**Background**

A rental firm leases robot training cells to technical colleges and factory schools. Each cell needs a six-axis industrial robot arm with a double gripper and a tracing pen. Beginners run the arms, drive joints to their ends, and unplug and move the units between sites.

**Goals**

- Carry 8 kg at the tool flange, tool included, with the mass centre up to 30 mm in front of the flange and 50 mm off its axis.
- Reach 1,389 mm from the base axis to the wrist centre.
- Travel at least 300° at the base, 180° at the shoulder, 210° at the elbow and 320° in forearm roll. With the tool fitted, travel 200° in wrist bend and 360° in tool turn.
- Run the first three joints at 115°/s, roll at 240°/s, bend at 150°/s and tool turn at 400°/s.
- Repeat within ±0.1 mm.
- Grip blocks 30 to 36 mm wide and up to 0.5 kg, and keep hold if air or power fails.
- Press the pen on the board with 3 to 8 N while the board's height varies by 6 mm.
- Hold any pose without power, and know its position after being unplugged.
- Survive a joint driven onto its end with no new main parts.
- Allow wiring to be replaced without opening a gear room.

**Constraints**

- 400 arms a year, at a middle price.
- Mass at most 210 kg.
- The cell's table takes four M16 screws on a 310 mm square.
- Tool flange to ISO 9409-1-31.5-4-M5.
- 220 V motor supply, 1.5 kW mean power, air at 0.5 MPa. The control cabinet stands apart.
- Indoor workshops with dust and oil mist.
- The maker is a general machinery builder with machining, sheet-metal, moulding, welding, painting and assembly, and outside suppliers of castings, forgings, gears, drives and electrics.

# The design

**What the arm has to hold**

1. **Load cases.** The worst pose is the whole arm stretched level. The payload then hangs 560 + 659 + 148 = 1,367 mm from the shoulder axis: 8 × 9.81 × 1.367 = 107 N m. With the arm's own weight I estimate 465 N m at the shoulder and 155 N m at the elbow. At the wrist the payload's lever is √(148² + 50²) = 156 mm, or 12.3 N m. About the flange axis it is 3.9 N m.

2. **Reach.** The shoulder stands 170 mm ahead of the base axis and the upper arm is 560 mm long. The forearm is 640 mm long and offset by 155 mm, which makes 659 mm. Together that is 1,389 mm.

**Where the motors go**

3. **Elbow motor on the elbow.** A motor at the shoulder with a parallel rod would take about 12 kg off the elbow, and 64 N m off the shoulder. But one rod meets its dead centre within 180°, and the elbow needs 210°. So J2 and J3 each have a motor and reducer in line on their own axis.

4. **Wrist motors in the forearm.** A 200 W motor in line with J5 would reach at least 56 + 97 = 153 mm from the middle. A belt under a side cover stays within 82 mm. The J6 motor drives a second belt, a shaft on the bend axis and a mitre pair, so no motor cable crosses J5.

5. **Base motor beside the axis.** A motor on the base axis would force the wiring outside. Round the 186 mm skirt radius, 170° would draw 0.55 m of cable each way. So the J1 motor stands 96 mm off the axis and drives a hollow reducer through spur gears, and the wires rise through the middle.

**Torque, axis by axis**

| Axis | Load, N m | Motor torque × ratio | Output after losses and reducer limits, rated / peak, N m |
|---|---|---|---|
| J1 | acceleration only | 4 × 123.7 | 390 / 1,150 |
| J2 | 465 | 6 × 121 | 570 / 1,000 |
| J3 | 155 | 4 × 121 | 230 / 410 |
| J4 | 12.3 + wrist | 1.27 × 75.8 | 34 / 100 |
| J5 | 12.3 + wrist | 0.64 × 100 | 31 / 70 |
| J6 | 3.9 | 0.32 × 50 | 11 / 33 |

6. **Reducers.** J1 to J3 use cycloidal units, whose angular contact bearings carry the arm. The J2 and J3 units are rated for 600 and 245 N m at 15 rpm. J4 to J6 use sealed strain wave units with crossed roller bearings. The J4 unit is hollow, for the wrist's wires.

7. **Shoulder joint.** Six M12 screws on a 52 mm radius hold the arm to its reducer. At 60 kN each and a friction of 0.1 they pass 6 × 60,000 × 0.1 × 0.052 = 1,870 N m, against a peak of 1,000.

8. **Brakes.** Every motor has one. At J2, 12 × 121 = 1,450 N m holds 465.

**Castings, heavy below and light above**

9. **Materials.** A kilogram at the stretched wrist costs J2 12 N m, so elbow housing, forearm and wrist are A356 aluminium. Turret and upper arm are ductile iron, for stiffness near the root. The base is grey cast iron.

10. **Process.** At 400 a year, sand casting gives closed, cored shapes without costly dies. It asks for 1.5° of draft and machined seats. The upper arm is a box with 6 mm walls, with a round hatch at each hub. The J2 and J3 motor registers are cut in one set-up with the reducer seats, so that the input gears run true.

**Ends of travel that beginners will find**

11. **Buffers.** J1 to J3 end on TPU pads, 1° past their ranges. At peak torque J2 presses 1,000 / 0.123 = 8,130 N on 30 × 22 mm, or 12 MPa, and J1 8,500 N on 30 × 18 mm, or 16 MPa; a test has to show that the pads recover. The upper arm's lug at J2 sees 8,130 N × 14 mm / 15,100 mm³ = 8 MPa. J3 presses 410 / 0.097 = 4,230 N on an aluminium ear, whose stress has still to be worked out.

12. **A block that can be sacrificed.** J1 stops on a separate 42CrMo4 block. At peak torque its 11 mm blade sees 8,500 N × 13 mm / 605 mm³ = 183 MPa; quenched and tempered, the steel yields at 650 or more. A full-speed runaway bends it. To replace it, the turret must be lifted off the base.

13. **Stops on the castings.** Unstopped, J4 would overwind its wires, and J5 would drive the bracket into the forearm from 118°. So a lug under the elbow's barrel stops the forearm's lug at 170°, and the floor of the forearm's fork stops the J6 housing at 116°. Both pairs meet 83 mm from their axis, where peak torque presses 100 / 0.083 = 1,200 N on J4 and 70 / 0.083 = 840 N on J5. The elbow's lug then sees 1,200 N × 8 mm / 327 mm³ = 29 MPa, and A356 yields at about 80 even as cast.

**Wires and hoses**

14. **J1 and J4.** The wires hang loose in an acetal liner and in an aluminium guard tube, so each twists by itself. J1 asks 170° / 0.33 m = 515° a metre of a cable that bears 530. J4 asks 430.

15. **J2 and J3.** The harness makes a 340 mm braided loop at the shoulder and a 450 mm conduit loop with swivels at the elbow. Conduit and swivels are wearing parts.

16. **Tool hoses.** They run outside, clipped to every link from the elbow outward, so each free length crosses one axis.

17. **Position memory.** A board with two lithium cells in the turret keeps the encoders counting.

**The tool**

18. **Two grippers on a right-angled bracket.** Side by side, both tools would face the work at once. At 90° one points away while the other works. The parallel gripper's fingers open from 26 to 40 mm. Two fingers at 65 N and a friction of 0.15 hold 19.5 N, and a 0.5 kg block weighs 4.9 N. A three-jaw chuck holds the pen and can put it down.

19. **Pen spring.** The 0.9 mm wire gives 0.36 N/mm: 3.6 N as fitted and 6.5 N after 8 mm.

**Making**

- Sand cast and machined: base, turret, upper arm, elbow housing, rear cover, forearm, side covers, wrist body, J6 housing.
- Turned, hobbed and hardened: J1 to J4 gears, in 16MnCr5.
- Turned: shafts, cable tube, trunnion, tool flange, pulleys, tower, bearing cap, spacers, pen, pen holder and collar, acetal liner and bush.
- Milled: stop block, J4 plate and gear case, tool plate, fingers, chuck jaws.
- Laser cut: closing plate, hub and battery covers, connector plate, motor plates, valve plate, zero and index plates.
- Sawn and finished: tool bracket, guard tube.
- Others: buffers cut from TPU strip, pen spring coiled, battery board etched and soldered.
- Bought: motors, reducers, bearings, seals, belts, mitre gears, glands, pneumatics.

**Assembly and service**

1. Put the stop block and large seal in the base. Build reducer, cable tube and gears under the turret, and screw them to the base.
2. Add liner, tower and J1 motor, then the J2 reducer, upper arm and J2 motor.
3. Hang the elbow with its J3 reducer, then fit the J3 motor and the J4 unit. Slide in the J4 motor plate from behind.
4. Add the forearm, wrist body, J5 unit, trunnion and J6 housing, then the belt drives.
5. Draw the harnesses through one plug at a time, and close the split glands and covers round them.
6. Grease, zero the axes and bond the index plates. Fit valves, tool and hoses.

**Check against the brief**

| Target | Verdict |
|---|---|
| 8 kg payload | Met by calculation; the tool takes about 3 kg of it |
| 1,389 mm reach | Met |
| Travel | Met: 340°, 205°, 235°, 336°; with the tool 230° in bend and about 440° in turn |
| Speeds | Met by gearing: 130°/s on J1 to J3, then 270, 170 and 455°/s |
| ±0.1 mm | To be tested; J1's spur gears alone leave about ±0.05 mm at full reach |
| Block width and weight | Met |
| Grip kept on failure | To be tested; spring-return valves, a check valve and closing springs provide it |
| Pen force | To be tested; the spring gives 3.6 to 6.5 N over 8 mm, but friction in the guides adds or takes some while the nib is dragged |
| Holds without power | Met by calculation |
| Position kept | Met for about a month unplugged: two AA cells of 2,400 mAh feed six encoders, at up to 1 mA each, for 4,800 / 6 = 800 h. For longer storage the encoders' real current must be known |
| Driven onto an end | Missed on J6, which only software limits. A fixed stop can't leave the 360° asked for, so before release J6 needs a trailing stop that acts before the hoses are overwound. Its shape, and its room between J6 housing and tool flange, have to be worked out; the model doesn't have this stop yet. Met at drive torque on J1, J2, J4 and J5, while J3 waits for the sum on its ears; a runaway costs J1 its block, and on J2 to J5 is to be tested |
| Wiring replaceable | Met, but the arm must come off the table to free the base clamp |
| 210 kg | Met by estimate: 184 kg |
| Table, flange, 220 V and air | Met |
| 1.5 kW mean power; dust and oil mist | To be tested |
| Middle price | Not costed |

Trade-offs I accept, with two points still open at the end:

- The bracket would meet the forearm from 118° of bend, so software stops J5 at ±115°, and the fork's floor at 116°. That holds the bare arm too, which could bend ±135° in a deeper fork.
- Software keeps J6 within about ±220°, when jogged by hand too, to spare the hoses.
- Parting the shoulder plugs loses the zero of J3 to J6.
- The J1 cable has only 3% of twist in hand, 2% at the stop, and less if the block bends. Its twisting life must be proved before release, or the free length made longer.
- The pen's 0.1 mm of play in its guides becomes about ±0.27 mm at the nib. The buyer must say whether the ±0.1 mm counts there; if so, the guides need a closer fit or a longer span.

design.py (build123d, millimetres) builds the pieces and their assembly, and ends with product, the parts list, where each made piece names the folder of its shop programs. Its other words: bodies: what moves as one, the first standing still; joins: how the copies of a body hold; joints: a tree, each at 0 in the pose drawn; stops: copies that meet at the end of a range; couples: gears, screws, belts and cables; springs: their two ends; order: each copy with the way it comes from, and how far; show: about six seconds of the product at work; stands: false if it is held, hung or bolted down; mounted: what a wall, door or bench holds; part_of: the larger machine; yearly: how many are made in a year; spec: the ratings, loads, sizes and flows of such a product; drives: what moves each axis; tools: tool points with their payload; harnesses: wires and cables with their ends, holds and runs, cut to length; tolerances: datums, sizes and fits that matter, by piece. Part 1 of 6:

FILE: design.py
"""Six-axis industrial robot arm, 8 kg payload and 1,389 mm reach, with a double gripper and a tracing pen."""

import functools
import math
from dataclasses import dataclass, replace

from build123d import *


X, Y, Z = Vector(1, 0, 0), Vector(0, 1, 0), Vector(0, 0, 1)
PITCH = {3: 0.5, 4: 0.7, 5: 0.8, 6: 1, 8: 1.25, 10: 1.5, 12: 1.75, 16: 2}
CLEARANCE = {3: 3.4, 4: 4.5, 5: 5.5, 6: 6.6, 8: 9, 10: 11, 12: 13.5, 16: 18}
CAP_HEAD = {3: (5.5, 2.5), 4: (7, 3), 5: (8.5, 4), 6: (10, 5), 8: (13, 6), 10: (16, 8), 12: (18, 10), 16: (24, 14)}  # ISO 4762: head, key
SET_SCREW = 5  # length of the M4 set screws
PLAY = 0.04  # taken off every spigot and sliding shaft
SHAFT_PRESS, BORE_PRESS, SOFT_PRESS = 0.01, 0.01, 0.08  # interference of inner rings, of outer rings, and of seals and plastics
RING_PLAY = 0.01  # a ball bearing is pressed by the ring that turns; its other ring slides
KEY_DEPTHS = {3: (1.8, 1.4), 4: (2.5, 1.8), 5: (3, 2.3)}  # DIN 6885: in the shaft, in the hub
LEAD_IN = 0.5
DRAFT = 1.5
THIN_SHEET, SHEET, PLATE, THICK_PLATE = 1.9, 3.04, 4.76, 6.35


def frame(at=(0, 0, 0), way=Z, x=None):
    """A place whose Z points along way."""
    way = Vector(way).normalized()
    x = Vector(x) if x is not None else Y if abs(way.X) > 0.9 else X
    return Plane(origin=at, z_dir=way, x_dir=x - way * x.dot(way)).location


def polar(r, degrees):
    return r * math.cos(math.radians(degrees)), r * math.sin(math.radians(degrees))


def circle_of(pcd, count, start=0):
    return [polar(pcd / 2, start + 360 * k / count) for k in range(count)]


def corners_of(dx, dy):
    return [(dx / 2, dy / 2), (-dx / 2, dy / 2), (-dx / 2, -dy / 2), (dx / 2, -dy / 2)]


def point(place, x=0, y=0, z=0):
    return (place * Pos(x, y, z)).position


def heading(place, way=Z):
    return point(place, *way) - place.position


@dataclass(frozen=True)
class Screws:
    """A pattern of screws. The heads bear on the seat's XY plane, and the thread begins one grip below it."""

    seat: Location
    spots: list
    size: int
    length: float
    grip: float
    wall: float = 0  # thickness of the tapped wall, where the thread runs through it
    drilled: float = 0  # depth of a passage that goes on behind the thread
    kind: str = "Screw"

    def at(self, place):
        return replace(self, seat=place * self.seat)

    def seen_from(self, place):
        return self.at(place.inverse())

    def places(self, below=0):
        return [self.seat * Pos(x, y, -below) for x, y in self.spots]

    @property
    def thread_depth(self):
        return self.wall or math.ceil(self.length - self.grip + 1.5 * PITCH[self.size])

    @property
    def drill_depth(self):
        return self.wall or self.drilled or self.thread_depth + 2 * PITCH[self.size]

    @property
    def core(self):
        return round(self.size - PITCH[self.size] + 0.01, 1)

    def threads(self):
        return [{"male": False, "d": self.size, "pitch": PITCH[self.size], "from": point(p), "to": point(p, z=-self.thread_depth)} for p in self.places(self.grip)]


@dataclass(frozen=True)
class Key:
    """A parallel key, DIN 6885 A, on the +X side of a shaft that lies along Z."""

    width: int
    length: int
    shaft: float
    middle: float

    @property
    def floor(self):
        return self.shaft / 2 - KEY_DEPTHS[self.width][0]

    @property
    def roof(self):
        return self.shaft / 2 + KEY_DEPTHS[self.width][1]

    @property
    def place(self):
        return frame((self.floor, 0, self.middle), X, Z)


# ---- Axes. The arm stands in its home pose, with the flange turned 45 degrees.
SHOULDER_OFFSET, SHOULDER_HEIGHT = 170, 520
UPPER_ARM, ELBOW_OFFSET, FOREARM, WRIST = 560, 155, 640, 118
FLANGE_TURN = 45
RANGE = {"J1": (-170, 170), "J2": (-85, 120), "J3": (-155, 80), "J4": (-168, 168), "J5": (-115, 115), "J6": (-360, 360)}
OVERRUN = 1  # degrees from the ends of J1, J2 and J3 to their buffers
BUFFER, SHOULDER_BUFFER = (30, 18, 8), (30, 22, 12)  # polyurethane, 95 Shore A
AT_ARM = Pos(-SHOULDER_OFFSET, 0, SHOULDER_HEIGHT)
AT_ELBOW = AT_ARM * Pos(0, 0, UPPER_ARM)
AT_WRIST = AT_ELBOW * Pos(-FOREARM, 0, ELBOW_OFFSET)

# ---- Servo motors: the flange face is z = 0, the shaft points to +Z, the sockets to +X
BIG_FRAME, BIG_SPIGOT, BIG_FLANGE = 130, 110, 12  # 130 frame: spigot 110, four M8 on 145
BIG_SHAFT, BIG_SHOULDER, BIG_SHAFT_END = 19, 7, 35
KEY_WIDTH, KEY_LENGTH, KEY_MIDDLE, KEY_SEAT, KEYWAY_TOP = 6, 22, 21, 6, 12.3  # DIN 6885 A 6x6
LONG_MOTOR, SHORT_MOTOR, END_BELL, ENCODER_CAP = 123, 107, 18, 38
BIG_MOTOR_SCREWS = Screws(frame((0, 0, -BIG_FLANGE), -Z), circle_of(145, 4, 45), 8, 25, BIG_FLANGE)
SMALL_FRAME, SMALL_SPIGOT, SMALL_FLANGE = 60, 50, 7  # 60 frame: spigot 50, four M5 on 70
SMALL_SHAFT, J4_SHAFT, SMALL_SHAFT_END = 11, 14, 30
BELT_MOTOR_KEY, J4_MOTOR_KEY = Key(4, 18, SMALL_SHAFT, 19), Key(5, 14, J4_SHAFT, 22.5)
MOTOR_400W, MOTOR_200W, MOTOR_100W = 114, 97, 78
SMALL_MOTOR_SCREWS = Screws(frame((0, 0, -SMALL_FLANGE), -Z), circle_of(70, 4, 45), 5, 12, SMALL_FLANGE, THICK_PLATE)
O_RING_CORD, O_RING_GLAND, O_RING_GROOVE = 2, 1.6, 2.8
CONDUIT_GLAND, REAR_GLAND, CABLE_GLAND, GLAND_PITCH = 25, 20, 16, 1.5  # EN 60423 threads

# ---- Base
FOOT, FOOT_HEIGHT, FOOT_CORNER = 360, 20, 26
FOOT_RELIEF, FOOT_RELIEF_DEPTH = 140, 5  # each edge steps back between the corner pads
DRUM_RADIUS, DRUM_HEIGHT, DRUM_WALL = 168, 225, 10
ANCHOR_SEAT, ANCHOR_SPOT = 15, 30
ANCHORS = Screws(Pos(0, 0, ANCHOR_SEAT), corners_of(310, 310), 16, 35, ANCHOR_SEAT, kind="Anchor screw")
ON_TABLE = Pos(0, 0, ANCHORS.length - ANCHORS.grip)  # heights count from the foot; the anchors pass through the cell's table top, which is left out
DECK_UNDER, DECK_TOP, DECK_BOSS, DECK_HOLE = 152, 172, 176, 84
FOOT_OPENING, FOOT_RECESS, FOOT_RECESS_DEPTH = 270, 304, 7
CLOSING_SCREWS = Screws(frame((0, 0, FOOT_RECESS_DEPTH - THIN_SHEET), -Z), circle_of(287, 6, 30), 4, 8, THIN_SHEET)
AT_CLOSING_PLATE = Pos(0, 0, FOOT_RECESS_DEPTH - THIN_SHEET)
BOX_BACK, BOX_WIDTH, BOX_HEIGHT, BOX_MIDDLE = 230, 150, 150, 80  # connector box
BOX_WINDOW = (112, 104)
AT_CONNECTORS = frame((BOX_BACK, 0, BOX_MIDDLE), X, Y)
CONNECTOR_SCREWS = Screws(Pos(0, 0, PLATE), corners_of(128, 116), 4, 12, PLATE)


@dataclass(frozen=True)
class Socket:
    """A heavy-duty bulkhead socket on the connector plate."""

    x: float
    length: float

    @property
    def place(self):
        return Pos(self.x, 0, PLATE)

    @property
    def screws(self):
        return Screws(Pos(0, 0, 4), corners_of(32, self.length - 10), 4, 8, 4, PLATE)


SOCKETS = {"Power": Socket(-31, 113), "Signal": Socket(31, 93)}  # sizes 16B and 10B: neither plug fits the other's socket
AT_AIR_INLET, AIR_INLET = Pos(0, 0, PLATE), 12
EARTH_SCREW = Screws(frame((0, 0, -1.3), -Z), [(0, -30)], 4, 6, 1.3, PLATE, kind="Earth screw")
BASE_EARTH = replace(EARTH_SCREW, seat=Pos(*polar(62, 60), DECK_UNDER) * EARTH_SCREW.seat, spots=[(0, 0)], wall=0)  # under the deck
OUTPUT_SEAL, OUTPUT_SEAL_TOP = (180, 200, 13), 192  # closes the grease room under the J1 reducer
J1_DRAIN = Screws(frame((0, DRUM_RADIUS - 2.5, DECK_TOP + 1), Y), [(0, 0)], 8, 8, 0, drilled=71)
# The J1 stop is a steel block in a pocket of the base, with a buffer on each side of its blade. A crash at full speed bends the blade, and spares the castings.
STOP_ANGLE, STOP_RADIUS, STOP_FOOT, STOP_PLAY = 171, 135, (30, 76, 9), 0.2
STOP_FLOOR, STOP_SHOULDER, STOP_TOP, STOP_BLADE, STOP_ROOT = 184, 212, 238, 11, 4
AT_STOP = Rot(0, 0, STOP_ANGLE) * Pos(STOP_RADIUS, 0)
STOP_SCREWS, STOP_SCREW_SPOT = Screws(frame((STOP_FOOT[0] / 2 + 10, 0, 197), X, Y), [(-26, 0), (26, 0)], 10, 25, 10, kind="Stop screw"), 22

# ---- J1: hollow cycloidal reducer, size 50C
J1_CARRIER, J1_CARRIER_UNDER, J1_CARRIER_TOP, J1_HOLLOW = 150, 168, 232, 48
J1_SPIGOT, J1_FLANGE, J1_FLANGE_UNDER, J1_SEAT, J1_CASE_TOP = 182, 222, 204, 228, 244
J1_PINS, J1_MODULE, J1_SUN_TEETH, J1_CRANK_TEETH, J1_CRANK_ANGLES = 52, 1.25, 61, 37, (60, 180, 300)
J1_CRANK_RADIUS = J1_MODULE * (J1_SUN_TEETH + J1_CRANK_TEETH) / 2
WHEEL_MODULE, WHEEL_TEETH, PINION_TEETH = 2, 76, 20
CENTRE_GEAR_UNDER, SUN_TOP, WHEEL_UNDER, WHEEL_TOP, CENTRE_GEAR_NECK = 233, 242, 256, 270, 71
WHEEL_SEAT, WHEEL_KEY, WHEEL_KEYWAY_TOP = 68, (10, 4), 35.8  # DIN 6885 A 4x4x10
AT_WHEEL_KEY = frame((WHEEL_SEAT / 2 - 2.5, 0, (WHEEL_UNDER + WHEEL_TOP) / 2), X, Z)
TUBE, TUBE_BORE, TUBE_FLANGE, TUBE_TOP = 45, 38, 72, 296
BEARING_6809, BEARING_6807, BEARING_6900, BEARING_6003 = (45, 58, 7), (35, 47, 7), (10, 22, 6), (17, 35, 10)
J1_SEAL = (TUBE, 58, 7)
J1_PAD, J1_MOTOR_OFFSET = 292, WHEEL_MODULE * (WHEEL_TEETH + PINION_TEETH) / 2
AT_J1_MOTOR = frame((J1_MOTOR_OFFSET, 0, J1_PAD), -Z, Y)
J1_MOTOR_SCREWS = replace(BIG_MOTOR_SCREWS, length=20)  # short, so that their holes end above the grease
J1_CARRIER_SCREWS = Screws(frame((0, 0, DECK_UNDER), -Z), [polar(59, a + b) for a in (0, 120, 240) for b in (-25, 0, 25)], 10, 35, J1_CARRIER_UNDER - DECK_UNDER)
J1_CASE_SCREWS = Screws(frame((0, 0, J1_FLANGE_UNDER), -Z), circle_of(208, 8, 22.5), 8, 35, J1_SEAT - J1_FLANGE_UNDER)
TUBE_SCREWS = Screws(frame((0, 0, J1_CARRIER_UNDER - 4), -Z), circle_of(61, 4, 45), 4, 10, 4)
PINION_END = J1_PAD - WHEEL_UNDER
PINION_SCREW = Screws(Pos(0, 0, PINION_END + 3), [(0, 0)], 5, 16, PINION_END + 3 - BIG_SHAFT_END)

# ---- Turret
SKIRT_RADIUS, SKIRT_UNDER, SKIRT_PARTING, SKIRT_TOP = 186, 229, 240, 254
BOWL_RADIUS, BOWL_FLAT, BOWL_WALL, BOWL_CREASE, BOWL_RIM = 165, 127, 13, 298, 357
# Above its crease the bowl's front leans out into a prow, which runs into the shoulder ring. The rim sweeps up to it from both sides.
PROW_TOP, PROW = 468, [(-176, -84), (-232, -32), (-257, 25), (-251, 72), (-196, 112)]  # its front at that height
PROW_NEAR, NEAR_SWEEP, PROW_FAR, FAR_SWEEP, RIM_ROUND, CHEEK_ROUND, BOWL_LEAN = 31, 112, 68, 34, 5, 26, 0.02
GEAR_ROOM, GEAR_ROOM_TOP, FLOOR_TOP, FLOOR_RADIUS = 172, 274, 287, 117
PINION_POCKET, PINION_POCKET_FLOOR = 48, 245
RING_RADIUS, RING_NECK, RING_LIP = 103, 84, 89
NECK_NEAR, NECK_FAR, NECK_ROUND, NECK_COVES = 16, 60, 16, (20, 8)
NECK_BACKS = (-50, -57, -84)  # at the skirt, the crease and the prow's top
NECK_POCKET, NECK_WEB = [(-156, 378, 12), (-126, 300, 12), (-78, 300, 12), (-91, 378, 12)], 20  # on the far side
STOP_LUG_UNDER = 218
TURRET_GATE = Pos(SKIRT_RADIUS + 1, 0, SKIRT_PARTING), (64, 7)  # pad for the ingate
BATTERY_BOX, BATTERY_POCKET, BATTERY_DEPTH = (136, 84), (96, 62), 46
AT_BATTERY = frame((27, -140, 315), -Y)
BATTERY_COVER = (118, 78)
BATTERY_SCREWS = Screws(Pos(0, 0, THIN_SHEET), corners_of(108, 60), 4, 8, THIN_SHEET)
BOARD, BOARD_CORNER, BOARD_HOLES, STANDOFF, BOARD_STANDOFF, BOARD_THICKNESS = (88, 56), 2, corners_of(80, 48), 4.2, 6, 1.6
CELL_ROWS, HOLDER_PEG, HOLDER_PEG_SPOT = (17, -1), 2.64, (23.25, -6)  # AA cell holders
AT_BOARD = AT_BATTERY * frame((0, 0, THIN_SHEET - BOARD_STANDOFF), -Z)
BOARD_SCREWS = Screws(Pos(0, 0, BOARD_THICKNESS), BOARD_HOLES, 3, 6, BOARD_THICKNESS)
AT_BATTERY_HOLE, BATTERY_HOLE, BATTERY_WALL = AT_BATTERY * Pos(-28, 12, -BATTERY_DEPTH), 28, 10  # passes the board's plug


# ---- J2 and J3: Z runs along the axis from the motor's face toward the upper arm
@dataclass(frozen=True)
class Cycloidal:
    flange: float
    spigot: float
    seat: float
    carrier: float
    passage: float  # for the input gear
    seal_seat: float
    module: float
    case_screws: Screws
    arm_screws: Screws

    @property
    def crank_radius(self):
        return self.module * (INPUT_TEETH + CRANK_TEETH) / 2

    @property
    def boss(self):
        return self.carrier + 20

    @property
    def seal(self):
        return self.carrier, self.seal_seat, 7


AT_J2, AT_J3 = AT_ARM * frame((0, -27, 0), Y), AT_ELBOW * frame((0, -37, 0), Y)
GEAR_CAVITY, CASE_BACK, CASE_FLANGE, CASE_FRONT, HOUSING_FACE, HUB_FACE, OUTPUT_FACE, HUB_INSIDE = 20, 41, 85, 93, 99, 101, 105, 121
INPUT_TEETH, CRANK_TEETH, INPUT_SHIFT, CYCLOID_PINS = 14, 42, 0.4, 40
INPUT_HUB, INPUT_HUB_END, INPUT_BORE_END, INPUT_TEETH_FROM, INPUT_END = 32, 46, 39, 91, 103
DISCS_FROM, DISCS_TO = 65, 77  # the cycloid discs
ARM_SCREW_ANGLES = (62, 90, 118, 242, 270, 298)
RV60 = Cycloidal(183, 160, 67, 140, 25, 155, 1.25, Screws(Pos(0, 0, CASE_FLANGE), circle_of(171, 24, 7.5), 6, 30, 18),
                 Screws(Pos(0, 0, HUB_INSIDE), [polar(52, a) for a in ARM_SCREW_ANGLES], 12, 35, HUB_INSIDE - OUTPUT_FACE))
RV25 = Cycloidal(133, 113, 67, 94, 18, 108, 0.8, Screws(Pos(0, 0, CASE_FLANGE), circle_of(123, 16, 11.25), 5, 30, 18),
                 Screws(Pos(0, 0, HUB_INSIDE), [polar(36, a) for a in ARM_SCREW_ANGLES], 10, 35, HUB_INSIDE - OUTPUT_FACE))
INPUT_SCREW = Screws(Pos(0, 0, INPUT_END), [(0, 0)], 5, 80, INPUT_END - BIG_SHAFT_END)
EAR_TIP, LUG_NOTCH = 82, 6


@dataclass(frozen=True)
class Stop:
    """A lug on the upper arm, and the two padded ears on the next link that end its travel."""

    middle: float
    travels: list
    lug: tuple  # inner and outer radius, half angle
    lug_tip: float
    ear: tuple  # radius of its root, thickness at the root and at the end
    ear_from: float
    ear_draft: float
    buffer: tuple

    @property
    def ends(self):
        """The angle at which the lug's flank meets each buffer, and the side on which the ear lies."""
        return [(self.middle + travel + math.copysign(OVERRUN + self.lug[2], travel), math.copysign(1, travel)) for travel in self.travels]


def grease_port(place, depth):
    return Screws(place, [(0, 0)], 8, 8, 0, drilled=depth)


J2_STOP = Stop(90, RANGE["J2"], (108, 138, 13), 58, (RING_RADIUS - 5, 92, 14), 38, 0, SHOULDER_BUFFER)
J3_STOP = Stop(270, [-travel for travel in RANGE["J3"]], (82, 112, 16), 64, (76, 30, 14), 30, 1, BUFFER)
TURRET_PORTS = [*[grease_port(Pos(-28, y, FLOOR_TOP), 16) for y in (-62, 62)],  # J1
                *[grease_port(AT_J2 * Rot(0, 0, a) * frame((RING_NECK + 1, 0, 23), X), 32) for a in (-90, 10)]]
J4_PORT = -170  # over the grease hole of the J4 unit's bearing
ELBOW_PORTS = [*[grease_port(frame((72, -13, z), X), 24) for z in (-14, 14)],  # J3
               Screws(frame((J4_PORT, -80.5, ELBOW_OFFSET), -Y), [(0, 0)], 8, 8, 0, 10)]

# ---- Upper arm: the origin lies on J2
ARM_INSIDE, ARM_PARTING, ARM_OUTSIDE, ARM_LEAN, ARM_WALL, ARM_EDGE = 84, 116, 168, 2.3, 6, 14
SHOULDER_HUB, ELBOW_HUB, ARM_FOOT_WIDTH, ARM_HEAD_WIDTH = 95, 73, 150, 122
ARM_GATE = frame((0, ARM_PARTING, -SHOULDER_HUB - 1), -Y, -Z), (40, 14)  # pad for the ingate
HUB_RELIEF = [(0, HUB_FACE), (14, HUB_FACE), (12, OUTPUT_FACE + 6), (0, OUTPUT_FACE + 6)]  # clears the input gear's screw
HUB_PORT = Screws(Pos(0, 0, HUB_INSIDE), [(0, 0)], 8, 10, 0, HUB_INSIDE - HUB_RELIEF[-1][1], kind="Seal screw")  # grease outlet; its head stops it short of the input gear
ARM_EARTH = replace(BASE_EARTH, seat=Pos(28, 0, HUB_INSIDE + EARTH_SCREW.grip))  # in the shoulder hub
CLIP_SPACER = (4.3, 10, 25)
AT_HUB_CLIP = Pos(-47, -30, HUB_INSIDE + CLIP_SPACER[2])  # holds the arm's harness above its plugs
HUB_CLIP_SCREW = Screws(AT_HUB_CLIP * Pos(0, 0, 2), [(0, 0)], 4, 35, CLIP_SPACER[2] + 2)


@dataclass(frozen=True)
class Hatch:
    """A round opening in the outer side of a hub, with its cover."""

    place: Location
    boss: float
    opening: float

    @property
    def screws(self):
        return Screws(Pos(0, 0, SHEET), circle_of((self.boss + self.opening) / 2, 6, 30), 4, 10, SHEET)


SHOULDER_HATCH, ELBOW_HATCH = Hatch(frame((0, 174, 0), Y), 156, 130), Hatch(frame((0, 150, UPPER_ARM), Y), 124, 100)

# ---- Elbow housing: the origin lies on J3
BLOCK_HALF, BLOCK_CORNER, BLOCK_NEAR, BLOCK_FAR, BLOCK_BULGE, GUSSET_FAR = 72, 14, -35, 62, 80, 33
GUSSET = [(-60, 0), (-95, 0), (-182, 94), (-182, 130), (-60, 130)]
GUSSET_ROOM = [(-90, 9), (-76, 9), (-58, 58), (-25, 80), (-25, 130), (-133, 130), (-133, 55)]
BARREL = frame((0, 0, ELBOW_OFFSET), X, Y)
SEAM, WAIST, SHOULDER_OF_BOX, BARREL_END, REAR_COVER_DEPTH = -198, 22, 86, 170, 30
J4_STOP_LUG, J4_STOP_HALF, J4_STOP_BORE = (36, 18, 0, (-194, 71)), 7, 166  # under the barrel; it reaches over the forearm's flange, and ends J4 at 170 degrees
SEAM_RADIUS, WAIST_RADIUS, REAR_RADIUS, REAR_FLAT, BARREL_WALL = 79, 68, EAR_TIP, 59, 7  # box and ears stand level on the fixture
TOP_PADS, TOP_PAD, TOP_PAD_HEIGHT = (-95, 54), (22, 76), 250
REAR_ROOM, CABLE_ROOM, GEAR_CASE_ROOM = (151, 104, 45), (118, 72, 36), (132, 76, 22)
MOTOR_DOME, MOTOR_DOME_TOP, REAR_COVER_WALL = 72, 46, 4  # on the rear cover, over the J4 encoder
J4_PLATE, J4_PLATE_SEAT, J4_PLATE_THICKNESS = (146, 99, 42.5), 82, 14
AT_J4_PLATE, AT_REAR_COVER = AT_ELBOW * BARREL * Pos(0, 0, J4_PLATE_SEAT), AT_ELBOW * BARREL * Pos(0, 0, BARREL_END)
J4_PLATE_SCREWS = Screws(Pos(0, 0, J4_PLATE_THICKNESS), corners_of(40, 86), 4, 25, J4_PLATE_THICKNESS)
REAR_COVER_SCREWS = Screws(Pos(0, 0, 8), corners_of(112, 100), 4, 16, 8, kind="Painted screw")
CABLE_WAY, CABLE_WAY_BORE, AT_REAR_GLAND = 50, 25, Pos(36, 26, REAR_COVER_DEPTH + 4)
AT_J3_OUTLET = frame((-99, BLOCK_NEAR - 2, 52), -Y)
AT_ELBOW_INLET, INLET_WALL = frame((-112, 78, 175), Y), 24  # on the barrel's far side

# ---- J4: hollow strain wave unit, size 32; Z runs from its output face toward the rear
AT_J4 = AT_ELBOW * BARREL * Pos(0, 0, SEAM - 5)
J4_OUTPUT, J4_FLANGE, J4_SPIGOT, J4_FLANGE_FRONT, J4_SEAT, J4_BACK, J4_HUB_END = 110, 142, 120, 28, 45, 57, 73
J4_RATIO, J4_WHEEL_TEETH, J4_PINION_TEETH, J4_MODULE = 50, 47, 31, 1
J4_THINNED = 0.05  # off the teeth of wheel and pinion alike: room for the scatter of their centres and the swell of the pressed wheel
J4_MOTOR_OFFSET = J4_MODULE * (J4_WHEEL_TEETH + J4_PINION_TEETH) / 2
J4_CASE_SCREWS = Screws(frame((0, 0, J4_FLANGE_FRONT), -Z), circle_of(132, 12, 15), 5, 25, J4_SEAT - J4_FLANGE_FRONT)
J4_OUTPUT_SCREWS = Screws(frame((0, 0, -21), -Z), [polar(50, a + b) for a in (0, 90, 180, 270) for b in (30, 60)], 5, 30, 21, kind="Painted screw")
SPINDLE, SPINDLE_SEAT, SPINDLE_BORE, SPINDLE_NOSE, SPINDLE_TAIL, SPINDLE_LENGTH = 38, 35, 28, 20, 18, 239
AT_SPINDLE = AT_J4 * Pos(0, 0, J4_HUB_END - SPINDLE_NOSE)
SPINDLE_KEY, SPINDLE_SEAL = Key(3, 10, SPINDLE_SEAT, 11), (SPINDLE, 47, 7)
# A wave washer behind the rear bearing holds the spindle against the wave generator's hub with 60 N, and takes up the scatter of their lengths.
SPRING_WASHER, SPRING_WASHER_WAVES, SPRING_WASHER_FREE, SPRING_WASHER_FITTED = (40, 46.5, 0.5), 3, 3, 1.5
AT_J4_MOTOR = AT_J4_PLATE * frame((-J4_MOTOR_OFFSET, 0, J4_PLATE_THICKNESS), -Z)
J4_MOTOR_SCREWS = replace(SMALL_MOTOR_SCREWS, length=14, wall=0)  # their holes end short of the grease
J4_PINION_HUB, J4_PINION_FROM, J4_PINION_TEETH_TO, J4_PINION_SCREW, J4_PINION_END, J4_WHEEL_WIDTH = 26, 15, 24, 27.5, 31, 10
GUARD_TUBE, GUARD_WALL, GUARD_FROM, GUARD_LENGTH = 22.225, 1.5, 410, 321
TUBE_BUSH, TUBE_BUSH_SOCKET, TUBE_BUSH_MOUTH = 26, 22.5, 18
# The spur pair runs in grease, in a case on the front of the motor plate.
GEAR_CASE = [(33.5, 35.5, 8), (-63.5, 35.5, 20), (-63.5, -35.5, 20), (33.5, -35.5, 8)]
GEAR_POCKET = [(28.5, 26, 5.5), (-58.5, 26, 15), (-58.5, -26, 15), (28.5, -26, 5.5)]
GEAR_CASE_DEPTH, GEAR_POCKET_DEPTH, PINION_HUB_ROOM, SPINDLE_PASSAGE = 27, 12.5, (30, 18), 42
GEAR_CASE_SCREWS = Screws(frame((0, 0, -GEAR_CASE_DEPTH), -Z), [(x, y) for x in (-36, 16) for y in (-30.5, 30.5)], 4, 35, GEAR_CASE_DEPTH)
CASE_DOWEL, CASE_DOWEL_DEPTH, AT_CASE_DOWELS = (4, 12), 7, [Pos(-26, 30.5), Pos(4, -30.5)]
GEAR_CASE_PORTS = [grease_port(Pos(23, y, J4_PLATE_THICKNESS), J4_PLATE_THICKNESS + 1) for y in (-21, 21)]
POST, POST_LENGTH, POST_STUD = 8, 70, Screws(Pos(9, 27, J4_PLATE_THICKNESS), [(0, 0)], 4, 8, 0)  # the wrist's harness is tied to it, clear of the motor

# ---- Forearm: the origin is the wrist centre
FORE_RADIUS, FORE_SPAN, FORE_SIDE, FORK_GAP, FORK_DEPTH, FORK_CORNER = 56, 320, 56, 44, 75, 9  # the fork's floor meets the J6 housing at 116 degrees, and ends J5
FORE_ROOM, FORE_ROOM_FROM, FORE_ROOM_SIDE = 48, 83, 39
FORE_NECK, FORE_FLANGE, FORE_FLANGE_FRONT, FORE_FLANGE_BACK, FORE_RIB = 38, 80, 418, 440, 10
FORE_REGISTER, GUARD_SEAT, NECK_BORE, NECK_BUSH, NECK_SQUEEZE = 3, 22.4, 19, 10, 1
WEEP_HOLE, AT_WEEP_HOLE, ZERO_LUG_ANGLE = 5.5, Pos(0, -70), 90
COVER_FOOT, COVER_CROWN, COVER_HEIGHT, COVER_WALL, COVER_RECESS = 54.5, 46, 26, 3.5, 9.6
COVER_SEAT = 4  # the heads sit low, where the leaning flank leaves them a whole seat
COVER_SCREWS = Screws(Pos(0, 0, COVER_SEAT), [(-49.5, 0), (FORE_SPAN + 49.5, 0), *((x, y) for x in (5, 110, 215) for y in (-49.5, 49.5))], 4, 10, COVER_SEAT, kind="Painted screw")
AT_COVERS = [frame((0, side * FORE_SIDE, 0), Y * side) for side in (-1, 1)]
BELT_SPAN, BELT_SIDE = {"J5": 165, "J6": 265}, {"J5": 1, "J6": -1}  # belts 450-5M and 650-5M
MOTOR_SEAT, MOTOR_PLATE, MOTOR_POCKET, MOTOR_WINDOW = 46, (98, 68), (106, 74, 8.5), (70, 66)
AT_WRIST_MOTOR = {axis: frame((BELT_SPAN[axis], side * MOTOR_SEAT, 0), Y * side) for axis, side in BELT_SIDE.items()}
MOTOR_PLATE_SCREWS = Screws(Pos(0, 0, THICK_PLATE), corners_of(82, 54), 4, 12, THICK_PLATE, MOTOR_SEAT - FORE_ROOM_SIDE)
SERVICE_WINDOWS = [(1, 286, 104), (-1, 164, 76)]  # side, middle, length
BELT_PITCH, BELT_WIDTH, BELT_MIDDLE, PULLEY_TEETH, PULLEY, PULLEY_GROOVE, PULLEY_ROOT, PULLEY_TIP = 5, 9, 69, 24, 37.1, 3.3, 32.7, 0.5  # HTD 5M
PULLEY_RIM, PULLEY_RIM_WIDTH, PULLEY_WIDTH, PULLEY_BOSS, PULLEY_HUB, PULLEY_RECESS = 42, 1.5, 12.5, (15, 4), (24, 8), (14, 3)

# ---- Wrist. Strain wave units of size 17: Z runs from the output face toward the input shaft
WRIST_HALF, WRIST_FRONT, J6_HOUSING_LENGTH = 43, 67, 33
WAVE_OUTPUT, WAVE_SPIGOT, WAVE_FLANGE, WAVE_SEAT, WAVE_BACK, WAVE_SHOULDER, WAVE_SHAFT, WAVE_SHAFT_END = 62, 66, 80, 27, 32, 30, 10, 43
WAVE_KEY, END_WASHER = Key(3, 10, WAVE_SHAFT, 37), (3.2, 13, 1.5)
END_SCREW = Screws(Pos(0, 0, WAVE_SHAFT_END + 2), [(0, 0)], 3, 10, 2)  # clamps a wrist pulley against its shoulder
FLANGE_THICKNESS = 13
J5_RATIO, J6_RATIO = 100, 50
AT_J5_UNIT, AT_J6_UNIT = frame((0, FORE_SIDE - WAVE_SEAT, 0), Y), frame((FLANGE_THICKNESS - WRIST, 0, 0), X, Y)
WAVE_CASE_SCREWS = Screws(Pos(0, 0, WAVE_BACK), circle_of(74, 12, 15), 3, 12, WAVE_BACK - WAVE_SEAT)
WAVE_OUTPUT_SCREWS = Screws(frame((0, 0, -6.5), -Z), circle_of(50, 12, 15), 3, 12, 6.5)
WRIST_BORE, WRIST_RELIEF, CHEEK_BORE, CAP, CAP_SEAT = 58, 68, 74, 88, 51
AT_TRUNNION, AT_CAP = frame((0, -WRIST_HALF, 0), -Y), frame((0, -CAP_SEAT, 0), -Y)
TRUNNION_FLANGE, TRUNNION_NOSE, TRUNNION_END = 72, -10.5, 16
TRUNNION_SCREWS = Screws(Pos(0, 0, 4), circle_of(65, 6, 30), 3, 10, 4)
CAP_SCREWS = Screws(Pos(0, 0, 5), circle_of(81, 6, 15), 3, 10, 5, CAP_SEAT - FORK_GAP)
MITRE_MODULE, MITRE_TEETH, MITRE_BACK, MITRE_SCREW = 1.5, 20, 30, 24.5
MITRE_KEY, MITRE_SHIM = Key(3, 10, WAVE_SHAFT, 23), (WAVE_SHAFT, 16, 0.5)  # the shims set the mesh
WRIST_PORT_ANGLE = 60  # the mitre gears' grease inlet and outlet lie in the wrist's round back, between the fork's cheeks
WRIST_PORTS = [grease_port(Rot(0, side * WRIST_PORT_ANGLE, 0) * frame((WRIST_HALF, 0, 0), X), WRIST_HALF - WRIST_BORE / 2 + 3) for side in (-1, 1)]
AT_J6_HOUSING = frame((-WRIST_FRONT, 0, 0), -X, Y)
J6_HOUSING_SCREWS = Screws(Pos(0, 0, 10), corners_of(70, 70), 5, 20, 10)
J6_SEAL = (WAVE_OUTPUT, 72, 7)
AT_FLANGE = frame((-WRIST, 0, 0), -X, (0, *polar(-1, FLANGE_TURN)))
FLANGE_SPIGOT, FLANGE_SPIGOT_LENGTH, FLANGE_BORE, FLANGE_PCD, FLANGE_DOWEL = 40, 6, 20, 31.5, 5  # ISO 9409-1-31.5-4-M5
FLANGE_RIM = 68

# ---- Tool
TOOL_WIDTH, TOOL_PLATE, TOOL_RECESS, VEE_LEG, VEE_WALL, VEE_APEX, TOOL_STATION = 69.85, 15.875, 5.5, 133.35, 9.525, 101, 55
TOOL_REGISTER = FLANGE_SPIGOT + PLAY  # the play is in the bore, since the spigot has the standard's size
VEE_INSIDE = VEE_APEX - VEE_WALL * math.sqrt(2)
AT_TOOL = AT_WRIST * AT_FLANGE * Pos(0, 0, -TOOL_RECESS)
AT_VEE = AT_TOOL * frame((0, 0, VEE_APEX), Y, (1, 0, -1))
AT_CHUCK, AT_GRIPPER = (AT_TOOL * Pos(0, 0, VEE_APEX) * Rot(0, 45 * side, 0) * Pos(TOOL_STATION * side, 0, 0) for side in (1, -1))
TOOL_SCREWS = Screws(Pos(0, 0, TOOL_PLATE), circle_of(FLANGE_PCD, 4, 45), 5, 20, TOOL_PLATE - TOOL_RECESS, FLANGE_THICKNESS)
VEE_SCREWS = [Screws(Pos(0, 0, VEE_APEX) * Rot(0, 45 * side, 0), [(117 * side, -22), (117 * side, 22)], 4, 16, VEE_WALL) for side in (1, -1)]
CHUCK, CHUCK_HEIGHT, CHUCK_JAW_SEAT, CHUCK_STROKE, CHUCK_JAW_ANGLES = 74, 62, 70, 6, (40, 160, 280)
CHUCK_SCREWS = Screws(frame((0, 0, -VEE_WALL), -Z), circle_of(52, 3), 5, 20, VEE_WALL)
CHUCK_PORTS = [Screws(frame((1 - CHUCK / 2, 0, z), -X, Y), [(0, 0)], 5, 4, 0) for z in (18, 42)]
HOLDER, HOLDER_LENGTH, COLLAR_HEIGHT, PEN, PEN_LENGTH = 30, 94, 5, 17, 101
# The pen slides in the collar and the holder, and presses on the board with 3.6 to 6.5 N.
COLLAR_THREAD, COLLAR_PITCH, COLLAR_NECK, HOLDER_VENT = 22, 1.5, 12, 3
PEN_HEAD, PEN_HEAD_LENGTH, PEN_STEM, PEN_STROKE, PEN_PLAY = 20, 30, 11.5, 8, 0.1
NIB, NIB_SHANK, NIB_POINT, NIB_PRESS = 4, 10, 5, 0.1
PEN_SPRING = {"wire": 0.9, "outer": 14, "active_coils": 8, "free_length": 40, "fitted_length": 30}
TOP_JAW, TOP_JAW_WIDTH = [(HOLDER / 2, CHUCK_JAW_SEAT), (58, CHUCK_JAW_SEAT), (58, 92), (44, 92), (44, 80, 3.5), (HOLDER / 2, 80)], 14
TOP_JAW_SCREWS, TOP_JAW_RECESS = Screws(Pos(0, 0, CHUCK_JAW_SEAT + 6), [(22, 0), (34, 0)], 4, 12, 6), 8
# The gripper is of the wide kind: each jaw is an end plate on two rods, which slide through the body.
GRIPPER, GRIPPER_JAW, GRIPPER_STROKE = (60, 46, 46), 42, 7
END_PLATE_WIDTH, END_PLATE_FROM, END_PLATE_TO, GRIPPER_ROD, GRIPPER_RODS = 38, 8, 62, 8, [(11, 20), (-11, 34)]
GRIPPER_SCREWS = Screws(frame((0, 0, -VEE_WALL), -Z), [(-18, 0), (18, 0)], 5, 20, VEE_WALL)
GRIPPER_PORTS = [Screws(frame((x, GRIPPER[1] / 2, 21), Y), [(0, 0)], 5, 4, 0) for x in (-15, 15)]
FINGER_HEEL, FINGER_BACK, FINGER_KNEE, FINGER_TIP, HEEL_WIDTH, FINGER_WIDTH = 46, 48, 88, 133, 44, 36
FINGER = [(GRIPPER_JAW, FINGER_HEEL), (FINGER_BACK, FINGER_HEEL), (FINGER_BACK, FINGER_KNEE), (40, FINGER_KNEE, 5), (40, 105), (31, 105, 5), (31, 119), (24, 119, 5),
          (24, FINGER_TIP), (13, FINGER_TIP), (13, 128), (18, 119, 5), (13, 110), (13, 105), (24, 105, 5), (24, 82), (34, 82, 5), (34, 68), (GRIPPER_JAW, 68, 5)]
FINGER_SCREWS = Screws(frame((FINGER_BACK, 0, 0), X, Z), [(55, -11), (55, 11)], 5, 14, FINGER_BACK - GRIPPER_JAW, 8)
HOSE_BUNDLE, CLIP_REACH = 17, 17
CLIP_SCREW = Screws(Pos(0, 0, 2), [(0, 0)], 4, 10, 2, VEE_WALL)
AT_TOOL_CLIP = AT_GRIPPER * Pos(-56, -11) * Rot(0, 0, 185)  # between the leg's screws, where it stays clear of the forearm
ZERO_PLATE, INDEX_PLATE = (18, 9.5, 0.61), (8, 9.5, 0.61)
ZERO_GROOVE, ZERO_GROOVE_DEPTH, J6_MARK_ANGLE = 1.587, 0.6, 270  # the marks of J6 meet on top at its zero

# ---- Valve island
AT_VALVE_PLATE = AT_ELBOW * Pos(0, 0, TOP_PAD_HEIGHT)
VALVE_PLATE_FROM, VALVE_PLATE_TO, VALVE_PLATE_WIDTH = -108, 178, 92
VALVE_PLATE_SCREWS = Screws(Pos(0, 0, THICK_PLATE), [(x, y) for x in TOP_PADS for y in (-29, 29)], 6, 16, THICK_PLATE)
AT_MANIFOLD, MANIFOLD = AT_VALVE_PLATE * Pos(-60, 0, THICK_PLATE), (54, 88, 19)
MANIFOLD_SCREWS = Screws(Pos(0, 0, MANIFOLD[2]), corners_of(24, 76), 4, 25, MANIFOLD[2], THICK_PLATE)
VALVE_PITCH, VALVE_HEIGHT, COIL_MIDDLE = 22, 34, 68
AT_VALVES = [Pos(0, k * VALVE_PITCH, MANIFOLD[2]) for k in (-1, 0, 1)]
VALVE_SCREWS = Screws(Pos(0, 0, VALVE_HEIGHT), [(-19, -5), (19, 5)], 3, 40, VALVE_HEIGHT)
VALVE_PORTS = Screws(Pos(0, 0, VALVE_HEIGHT), [(-8, 0), (8, 0)], 5, 4, 0)
EXHAUST_PORTS = Screws(frame((-MANIFOLD[0] / 2, 0, 11), -X, Y), [(-15, 0), (15, 0)], 8, 6, 0)
SUPPLY_PORT = Screws(frame((MANIFOLD[0] / 2, 0, 10), X, Y), [(16, 0)], 5, 4, 0)
AT_TERMINALS, TERMINAL_BOX = AT_VALVE_PLATE * Pos(135, -20, THICK_PLATE), (56, 44, 22)
TERMINAL_SCREWS = Screws(Pos(0, 0, 4), [(-33, 14), (33, -14)], 4, 10, 4, THICK_PLATE)


# ---- Dress pack. A clip on a post holds the tool's hose on each link, so that each free length crosses one axis
@dataclass(frozen=True)
class HosePost:
    """A hexagon spacer with a stud. The hose passes its clip along the clip's Y."""

    body: str
    place: Location
    length: float
    stud: float

    @property
    def clip(self):
        return self.place * Pos(0, 0, self.length)


POST_SCREW = replace(CLIP_SCREW, wall=0)
VALVE_POST_STUD, VALVE_PLATE_EAR = Screws(Pos(-43, 55, THICK_PLATE), [(0, 0)], 4, 6, 0, THICK_PLATE), 24
WRIST_POST_STUD = Screws(frame((WRIST_HALF, 0, 21), X, -Z), [(0, 0)], 4, 6, 0, WRIST_HALF - WAVE_SPIGOT / 2 + 0.5)
FOREARM_POST_SPOT = COVER_SCREWS.spots[1]  # this post takes the place of the far cover's rear screw
FAR_COVER_SCREWS = replace(COVER_SCREWS, spots=[spot for spot in COVER_SCREWS.spots if spot != FOREARM_POST_SPOT])
HOSE_POSTS = {
    "Valve": HosePost("elbow", AT_VALVE_PLATE * VALVE_POST_STUD.seat * Rot(0, 0, 165), 100, VALVE_POST_STUD.length),
    "Forearm": HosePost("forearm", AT_WRIST * AT_COVERS[1] * COVER_SCREWS.seat * Pos(FOREARM_POST_SPOT) * Rot(0, 0, 228), 25, COVER_SCREWS.length),
    "Wrist": HosePost("wrist", AT_WRIST * AT_J6_HOUSING * WRIST_POST_STUD.seat * Rot(0, 0, -5), 45, WRIST_POST_STUD.length),
}

# ---- Harness: diameters of the bundles where they are gripped
CONDUIT, J1_BUNDLE, SHOULDER_BUNDLE, ARM_BUNDLE, BARREL_BUNDLE, WRIST_BUNDLE, BRANCH_BUNDLE, BATTERY_BUNDLE = 31, 19, 17, 16, 14, 9, 9, 4.5
# The bundle twists with J1 in a lined tube, and above that in a tower on the turret. The tower's gland grips it before any wire branches off.
LINER_BORE, LINER_COLLAR, LINER_LIP, LINER_LAND = 34, 44, 4, 24
TOWER, TOWER_BORE, TOWER_HEIGHT, TOWER_FOOT, TOWER_FLAT, TOWER_RECESS = 56, 36, 110, 76, 29.5, 12  # the flat clears the J1 motor
AT_TOWER, TOWER_SCREWS = Pos(0, 0, J1_PAD), Screws(Pos(0, 0, 5), circle_of(67, 4)[1:], 4, 12, 5)
GLAND_BODY, GLAND_FLANGE, GLAND_SPIGOT, GLAND_GRIP, GLAND_SOCKET = 38, 56, 24, 18, 14  # flange glands in two halves
HUB_GLAND_SCREWS = Screws(Pos(0, 0, 4), circle_of(46, 4, 45), 4, 8, 4, SHEET)
TOWER_GLAND_SCREWS = replace(HUB_GLAND_SCREWS, length=12, wall=0)
HALVES = [Location(), Rot(0, 0, 180)]
PINCH_SCREW = Screws(frame((14, 5, 12.5), Y), [(0, 0)], 4, 12, 5, GLAND_BODY / 2)
CLAMP_SCREW_SPAN, CLAMP_CAP = 46, 21
AT_BASE_CLAMP, BASE_CLAMP_HEIGHT = frame((112, 0, FOOT_RECESS_DEPTH), Z, Y), 26
BASE_CLAMP_SCREWS = Screws(frame((0, 0, -THIN_SHEET), -Z), [(-CLAMP_SCREW_SPAN / 2, 0), (CLAMP_SCREW_SPAN / 2, 0)], 4, 10, THIN_SHEET)
AT_TURRET_CLAMP, TURRET_CLAMP_HEIGHT = Pos(-10, 117, BOWL_RIM + 8), 50
IN_TURRET_CLAMP = AT_TURRET_CLAMP * frame((0, 0, TURRET_CLAMP_HEIGHT), Y)
AT_TURRET_CLIP = Pos(-3, -94, BOWL_RIM - 2) * Rot(0, 0, 180)
TURRET_CLIP_SCREW = replace(CLIP_SCREW, wall=BOWL_RIM - 2 - AT_BATTERY.position.Z - BATTERY_POCKET[1] / 2 + 1).at(AT_TURRET_CLIP)
TURRET_CLAMP_SCREWS = Screws(Pos(0, 0, TURRET_CLAMP_HEIGHT + CLAMP_CAP), BASE_CLAMP_SCREWS.spots, 5, 80, TURRET_CLAMP_HEIGHT + CLAMP_CAP)


# ======== Features that many pieces share. They act on the BuildPart that is open.
def outline(corners, plane=Plane.XY):
    """A polygon; a corner with a third number is rounded by that radius."""
    with BuildSketch(plane) as sketch:
        Polygon(*[c[:2] for c in corners], align=None)
        for x, y, radius in (c for c in corners if len(c) == 3):
            fillet(sketch.vertices().sort_by_distance((x, y, 0))[0], radius)
    return sketch.sketch


def turned(profile, place=Location(), mode=Mode.ADD):
    """Revolves a profile of (radius, height) about the Z of a place."""
    revolve(outline(profile, Plane(place * Plane.XZ.location)), Axis(place.position, heading(place)), mode=mode)


def rod(d, start, end, *places, mode=Mode.ADD):
    with Locations(*[p * Pos(0, 0, (start + end) / 2) for p in places or [Location()]]):
        Cylinder(d / 2, abs(end - start), mode=mode)


def bore(d, start, end, *places):
    rod(d, start, end, *places, mode=Mode.SUBTRACT)


def seat(d, mouth, floor, place=Location()):
    """A bore with a lead-in at its mouth."""
    step = math.copysign(LEAD_IN, floor - mouth)
    turned([(0, mouth), (d / 2 + LEAD_IN, mouth), (d / 2, mouth + step), (d / 2, floor), (0, floor)], place, Mode.SUBTRACT)


def prism(sketch, start, end, place=Location(), taper=0, mode=Mode.ADD):
    """Extrudes a flat sketch along the Z of a place."""
    way = heading(place) * math.copysign(1, end - start)
    faces = [f if f.normal_at().dot(way) > 0 else -f for f in (place * Pos(0, 0, start) * sketch).faces()]
    for face in faces:
        extrude(face, abs(end - start), taper=taper, mode=mode)


def panel(width, height, radius=0, at=(0, 0)):
    """A rectangle with rounded corners; a radius of half its height makes it a stadium."""
    with BuildSketch() as sketch:
        with Locations(at):
            if radius >= height / 2:
                SlotOverall(width, height)
            elif radius:
                RectangleRounded(width, height, radius)
            else:
                Rectangle(width, height)
    return sketch.sketch


def discs(d, spots):
    with BuildSketch() as sketch:
        with Locations(*spots):
            Circle(d / 2)
    return sketch.sketch


def hexagon(across_flats):
    with BuildSketch() as sketch:
        RegularPolygon(across_flats / 2, 6, major_radius=False)
    return sketch.sketch


def sector(inner, outer, start, end):
    """A stop block whose flanks point at the axis."""
    return outline([polar(inner, start), (*polar(outer, start), 3), (*polar(outer, end), 3), polar(inner, end)])


def add_ears(stop, place):
    """Buttresses whose faces lie one buffer behind the lug's flank, and parallel to it."""
    (root, foot, end), face, reach = stop.ear, stop.buffer[2], stop.lug[1] + 3
    corners = [(math.sqrt(root**2 - face**2), face), (reach, face, 2), (reach, face + end, 3), (math.sqrt(root**2 - (face + foot) ** 2), face + foot)]
    for angle, side in stop.ends:
        prism(outline([(x, y * side, *r) for x, y, *r in corners]), -stop.ear_from, -EAR_TIP, place * Rot(0, 0, angle), stop.ear_draft)


def clearance_holes(screws, recess=0, height=0):
    bore(CLEARANCE[screws.size], -screws.grip, 0, *screws.places())
    if recess:
        bore(recess, 0, height, *screws.places())


def tapped_holes(screws):
    mouths = screws.places(screws.grip)
    bore(screws.size, -screws.thread_depth, 0, *mouths)
    if not screws.wall:
        bore(screws.core, -screws.drill_depth, 0, *mouths)

def backlash(module):
    """Taken off each gear's teeth; it leaves J1 0.05 mm each way at full reach."""
    return 0.02 * max(module, 1)


def gear_outline(module, teeth, shift=0, thinned=0):
    """Involute teeth of 20 degrees, the first centred on +X."""
    pitch, angle = module * teeth / 2, math.radians(20)
    base, tip, root = pitch * math.cos(angle), pitch + module * (1 + shift), pitch - module * (1.25 - shift)
    thickness = module * (math.pi / 2 + 2 * shift * math.tan(angle)) - (thinned or backlash(module))

    def half(r):
        roll = math.acos(base / max(r, base))
        return math.degrees(thickness / (2 * pitch) + math.tan(angle) - angle - math.tan(roll) + roll)

    low = base if base > root + 0.1 else root
    radii, step, edges = (low, (low + tip) / 2, tip), 360 / teeth, []
    for middle in (k * step for k in range(teeth)):
        for side in (-1, 1):
            edges.append(Edge.make_three_point_arc(*[polar(r, middle + side * half(r)) for r in radii]))
            if low > root:
                edges.append(Edge.make_line(polar(root, middle + side * half(low)), polar(low, middle + side * half(low))))
        edges.append(Edge.make_three_point_arc(*[polar(tip, middle + side * half(tip)) for side in (-1, 0, 1)]))
        edges.append(Edge.make_three_point_arc(*[polar(root, middle + a) for a in (half(low), step / 2, step - half(low))]))
    return Face(Wire(edges))


def meshing(teeth, mate_teeth, bearing, mate_turn=0):
    """The turn of a gear that stands at this bearing from its mate, so that their teeth interlock."""
    return bearing + 180 + 180 / teeth + (bearing - mate_turn) * mate_teeth / teeth


def drawn_in(height):
    return height * math.tan(math.radians(DRAFT))


# ======== Castings. Each has an outer body and a cored room; the piece is the one less the other, machined.
SIDE_VIEW = frame(way=-Y)  # sketches in x and z; heights run toward -Y


def blend(radius):
    """Rounds the corner in which the last feature meets the body."""
    fillet(edges(Select.NEW), radius)


def across_parting(sketch, near, far):
    """A side view that is drafted both ways from y = 0."""
    with BuildPart() as limb:
        for side in (near, far):
            prism(sketch, 0, -side, SIDE_VIEW, taper=DRAFT)
    return limb.part


def gate_pad(place, size):
    prism(panel(6, size[0], 0, (-3, 0)), 0, -size[1], place)


def box_section():
    half = BOX_WIDTH / 2
    return outline([(-half, 0), (half, 0), (half - drawn_in(BOX_HEIGHT), BOX_HEIGHT, 6), (drawn_in(BOX_HEIGHT) - half, BOX_HEIGHT, 6)])


@functools.cache
def base_body():
    with BuildPart() as body:
        prism(panel(FOOT, FOOT, FOOT_CORNER), 0, FOOT_HEIGHT, taper=DRAFT)
        fillet(body.edges().group_by(Axis.Z)[-1], 3)
        turned([(0, 10), (DRUM_RADIUS + 7, 10), (DRUM_RADIUS + 7, FOOT_HEIGHT), (DRUM_RADIUS, FOOT_HEIGHT, 6), (DRUM_RADIUS - 4, DRUM_HEIGHT, 3), (0, DRUM_HEIGHT)])
        for turn in (0, 90, 180, 270):
            prism(panel(30, FOOT_RELIEF, 8, (FOOT / 2 - FOOT_RELIEF_DEPTH + 14, 0)), 2 * FOOT_HEIGHT, 0, Rot(0, 0, turn), DRAFT, Mode.SUBTRACT)
        prism(box_section(), 120, BOX_BACK, frame(way=X, x=Y))
    return body.part


@functools.cache
def base_room():
    """The cable room under the deck, open through the foot and the connector box."""
    inside = DRUM_RADIUS - DRUM_WALL
    with BuildPart() as room:
        turned([(0, 0), (FOOT_OPENING / 2, 0), (FOOT_OPENING / 2, FOOT_HEIGHT, 3), (inside, FOOT_HEIGHT, 6), (inside - 3, DECK_UNDER + 5, 8),
                (DECK_BOSS / 2, DECK_UNDER + 5), (DECK_BOSS / 2 - 10, DECK_UNDER), (0, DECK_UNDER)])
        prism(panel(*BOX_WINDOW, 8), -120, 0, AT_CONNECTORS)
    return room.part


@functools.cache
def base_well():
    """The well above the deck, in which the J1 reducer and the stop lie."""
    inside = DRUM_RADIUS - DRUM_WALL - 4
    with BuildPart() as well:
        turned([(0, DECK_TOP), (DECK_BOSS / 2 - 3, DECK_TOP), (DECK_BOSS / 2, DECK_TOP - 3), (inside - 2, DECK_TOP - 3, 6), (inside, DRUM_HEIGHT), (0, DRUM_HEIGHT)])
        seal, floor = OUTPUT_SEAL[1] / 2, DECK_TOP - 4
        turned([(seal - 4, floor), (seal + 11, floor), (seal + 10, OUTPUT_SEAL_TOP, 2), (seal - 3, OUTPUT_SEAL_TOP)], mode=Mode.SUBTRACT)
        prism(panel(20, 60, 0, (0, seal + 35)), floor, DECK_TOP + 10, taper=DRAFT, mode=Mode.SUBTRACT)  # carries the drain
        prism(panel(50, STOP_FOOT[1] + 36, 4, (25 - STOP_FOOT[0] / 2, 0)), floor, STOP_SHOULDER, AT_STOP, DRAFT, Mode.SUBTRACT)
    return well.part


def stop_pocket(inset=0):
    """It is open toward the axis."""
    depth, width, corner = STOP_FOOT
    return panel(depth + 8 - inset, width + STOP_PLAY - 2 * inset, corner - 0.5, (-4 - inset / 2, 0))


def make_base():
    with BuildPart() as base:
        add(base_body())
        add([base_room(), base_well()], mode=Mode.SUBTRACT)
        bore(FOOT_RECESS, 0, FOOT_RECESS_DEPTH)
        bore(DECK_HOLE, DECK_UNDER, DECK_TOP)
        seat(J1_CARRIER, DECK_TOP, J1_CARRIER_UNDER)
        bore(ANCHOR_SPOT, 0, 6, *ANCHORS.places())
        seat(OUTPUT_SEAL[1], OUTPUT_SEAL_TOP, OUTPUT_SEAL_TOP - OUTPUT_SEAL[2])
        prism(stop_pocket(), STOP_FLOOR, STOP_SHOULDER, AT_STOP, mode=Mode.SUBTRACT)
        clearance_holes(STOP_SCREWS.at(AT_STOP), STOP_SCREW_SPOT, 6)
        bore(CLEARANCE[STOP_SCREWS.size], -2, 0, *STOP_SCREWS.at(AT_STOP).places(STOP_SCREWS.grip))
        for screws in (ANCHORS, J1_CARRIER_SCREWS):
            clearance_holes(screws)
        for screws in (CLOSING_SCREWS, CONNECTOR_SCREWS.at(AT_CONNECTORS), J1_DRAIN, BASE_EARTH):
            tapped_holes(screws)
    return base.part


def bowl_section(z, inset, neck_back=None):
    """The bowl's outline at one height: round, flat on both sides, and drawn forward at the prow's top. Inside, it runs round the neck."""
    flat, radius, spans = BOWL_FLAT - inset, BOWL_RADIUS - inset, len(PROW) + 1
    half = math.degrees(math.asin(flat / radius))
    front = [polar(radius, 180 + half * (1 - 2 * k / spans)) for k in range(spans + 1)]
    if z == PROW_TOP:
        front[1:-1] = [(x + (BOWL_WALL + 4 if neck_back else 0), y * flat / BOWL_FLAT) for x, y in PROW]
    corner = -front[0][0]
    with BuildSketch() as section:
        with BuildLine():
            add(Edge.make_spline([Vector(p) for p in front], parameters=list(range(spans + 1))))
            Line((-corner, -flat), (corner, -flat))
            ThreePointArc((corner, -flat), (radius, 0), (corner, flat))
            Line((corner, flat), (-corner, flat))
        make_face()
        if neck_back:
            add(outline([(-300, NECK_NEAR), (neck_back, NECK_NEAR, NECK_ROUND), (neck_back, NECK_FAR, NECK_ROUND), (-300, NECK_FAR)]), mode=Mode.SUBTRACT)
            for y, cove in zip((NECK_NEAR, NECK_FAR), NECK_COVES):
                fillet(section.vertices().filter_by_position(Axis.Y, y - 0.1, y + 0.1).sort_by(Axis.X)[0], cove)
    return Pos(0, 0, z) * section.sketch


@functools.cache
def turret_bowl():
    """Bowl, prow and neck, in one form."""
    levels, front_view, top = (SKIRT_TOP - 2, BOWL_CREASE, PROW_TOP), frame(way=X, x=Y), PROW_TOP + 10
    with BuildPart() as bowl:
        loft([bowl_section(z, (z - BOWL_CREASE) * BOWL_LEAN) for z in levels], ruled=True)
        for y, side, sweep in ((PROW_NEAR, -200, NEAR_SWEEP), (PROW_FAR, 200, FAR_SWEEP)):
            prism(outline([(y, BOWL_RIM, sweep), (y, top), (side, top), (side, BOWL_RIM)]), -300, 0, front_view, mode=Mode.SUBTRACT)
        prism(panel(200, 400, 0, (100, 0)), BOWL_RIM, top, mode=Mode.SUBTRACT)
        loft([bowl_section(z, BOWL_WALL - (z - BOWL_RIM) * BOWL_LEAN, back) for z, back in zip(levels, NECK_BACKS)], ruled=True, mode=Mode.SUBTRACT)
        rim = bowl.faces().filter_by(Plane.XY).filter_by_position(Axis.Z, BOWL_RIM - 1, BOWL_RIM + 1).sort_by(SortBy.AREA)[-1]
        fillet(rim.edges() - rim.edges().filter_by(Axis.X).sort_by(Axis.X)[:2], RIM_ROUND)
        bay = BIG_FRAME / 2 + 10  # the J1 motor stands in a gap of the rear wall
        prism(outline([(-bay, FLOOR_TOP), (bay, FLOOR_TOP), (bay + 3, top), (-bay - 3, top)]), 100, 200, front_view, mode=Mode.SUBTRACT)
    return bowl.part


def shoulder_cheek(side):
    """A rounded gusset behind a buffer of J2. It runs out into the prow, or into the back of the neck."""
    (root, foot, end), face, reach = J2_STOP.ear, J2_STOP.buffer[2], J2_STOP.lug[1] + 3
    corners = [(root - 8, face), (reach, face), (reach, face + end, 50), (root + 8, face + foot), (root - 40, face + foot)]
    with BuildPart() as cheek:
        prism(outline([(x, y * side, *r) for x, y, *r in corners]), -J2_STOP.ear_from, -EAR_TIP)
        fillet(cheek.edges().group_by(Axis.Z)[-1].filter_by(lambda edge: edge.center().X > root and edge.center().Y * side > face + 1), CHEEK_ROUND)
        fillet(cheek.edges().filter_by(Axis.Z).group_by(Axis.Y)[-(side > 0)], 8)
        fillet(cheek.edges().group_by(Axis.Z)[0].filter_by(lambda edge: edge.center().Y * side > face + 1), 3)
        bore(2 * root, -EAR_TIP, 0)
    return cheek.part


def stop_lug(inner, outer):
    """The wedge under the turret. Its flanks lie flat on the buffers at the ends of J1."""
    left = math.radians(180 - RANGE["J1"][1] - OVERRUN)
    half = {x: x * math.tan(left) - (STOP_BLADE / 2 + BUFFER[2]) / math.cos(left) for x in (inner, outer)}
    return outline([(inner, -half[inner]), (outer, -half[outer]), (outer, half[outer]), (inner, half[inner])])
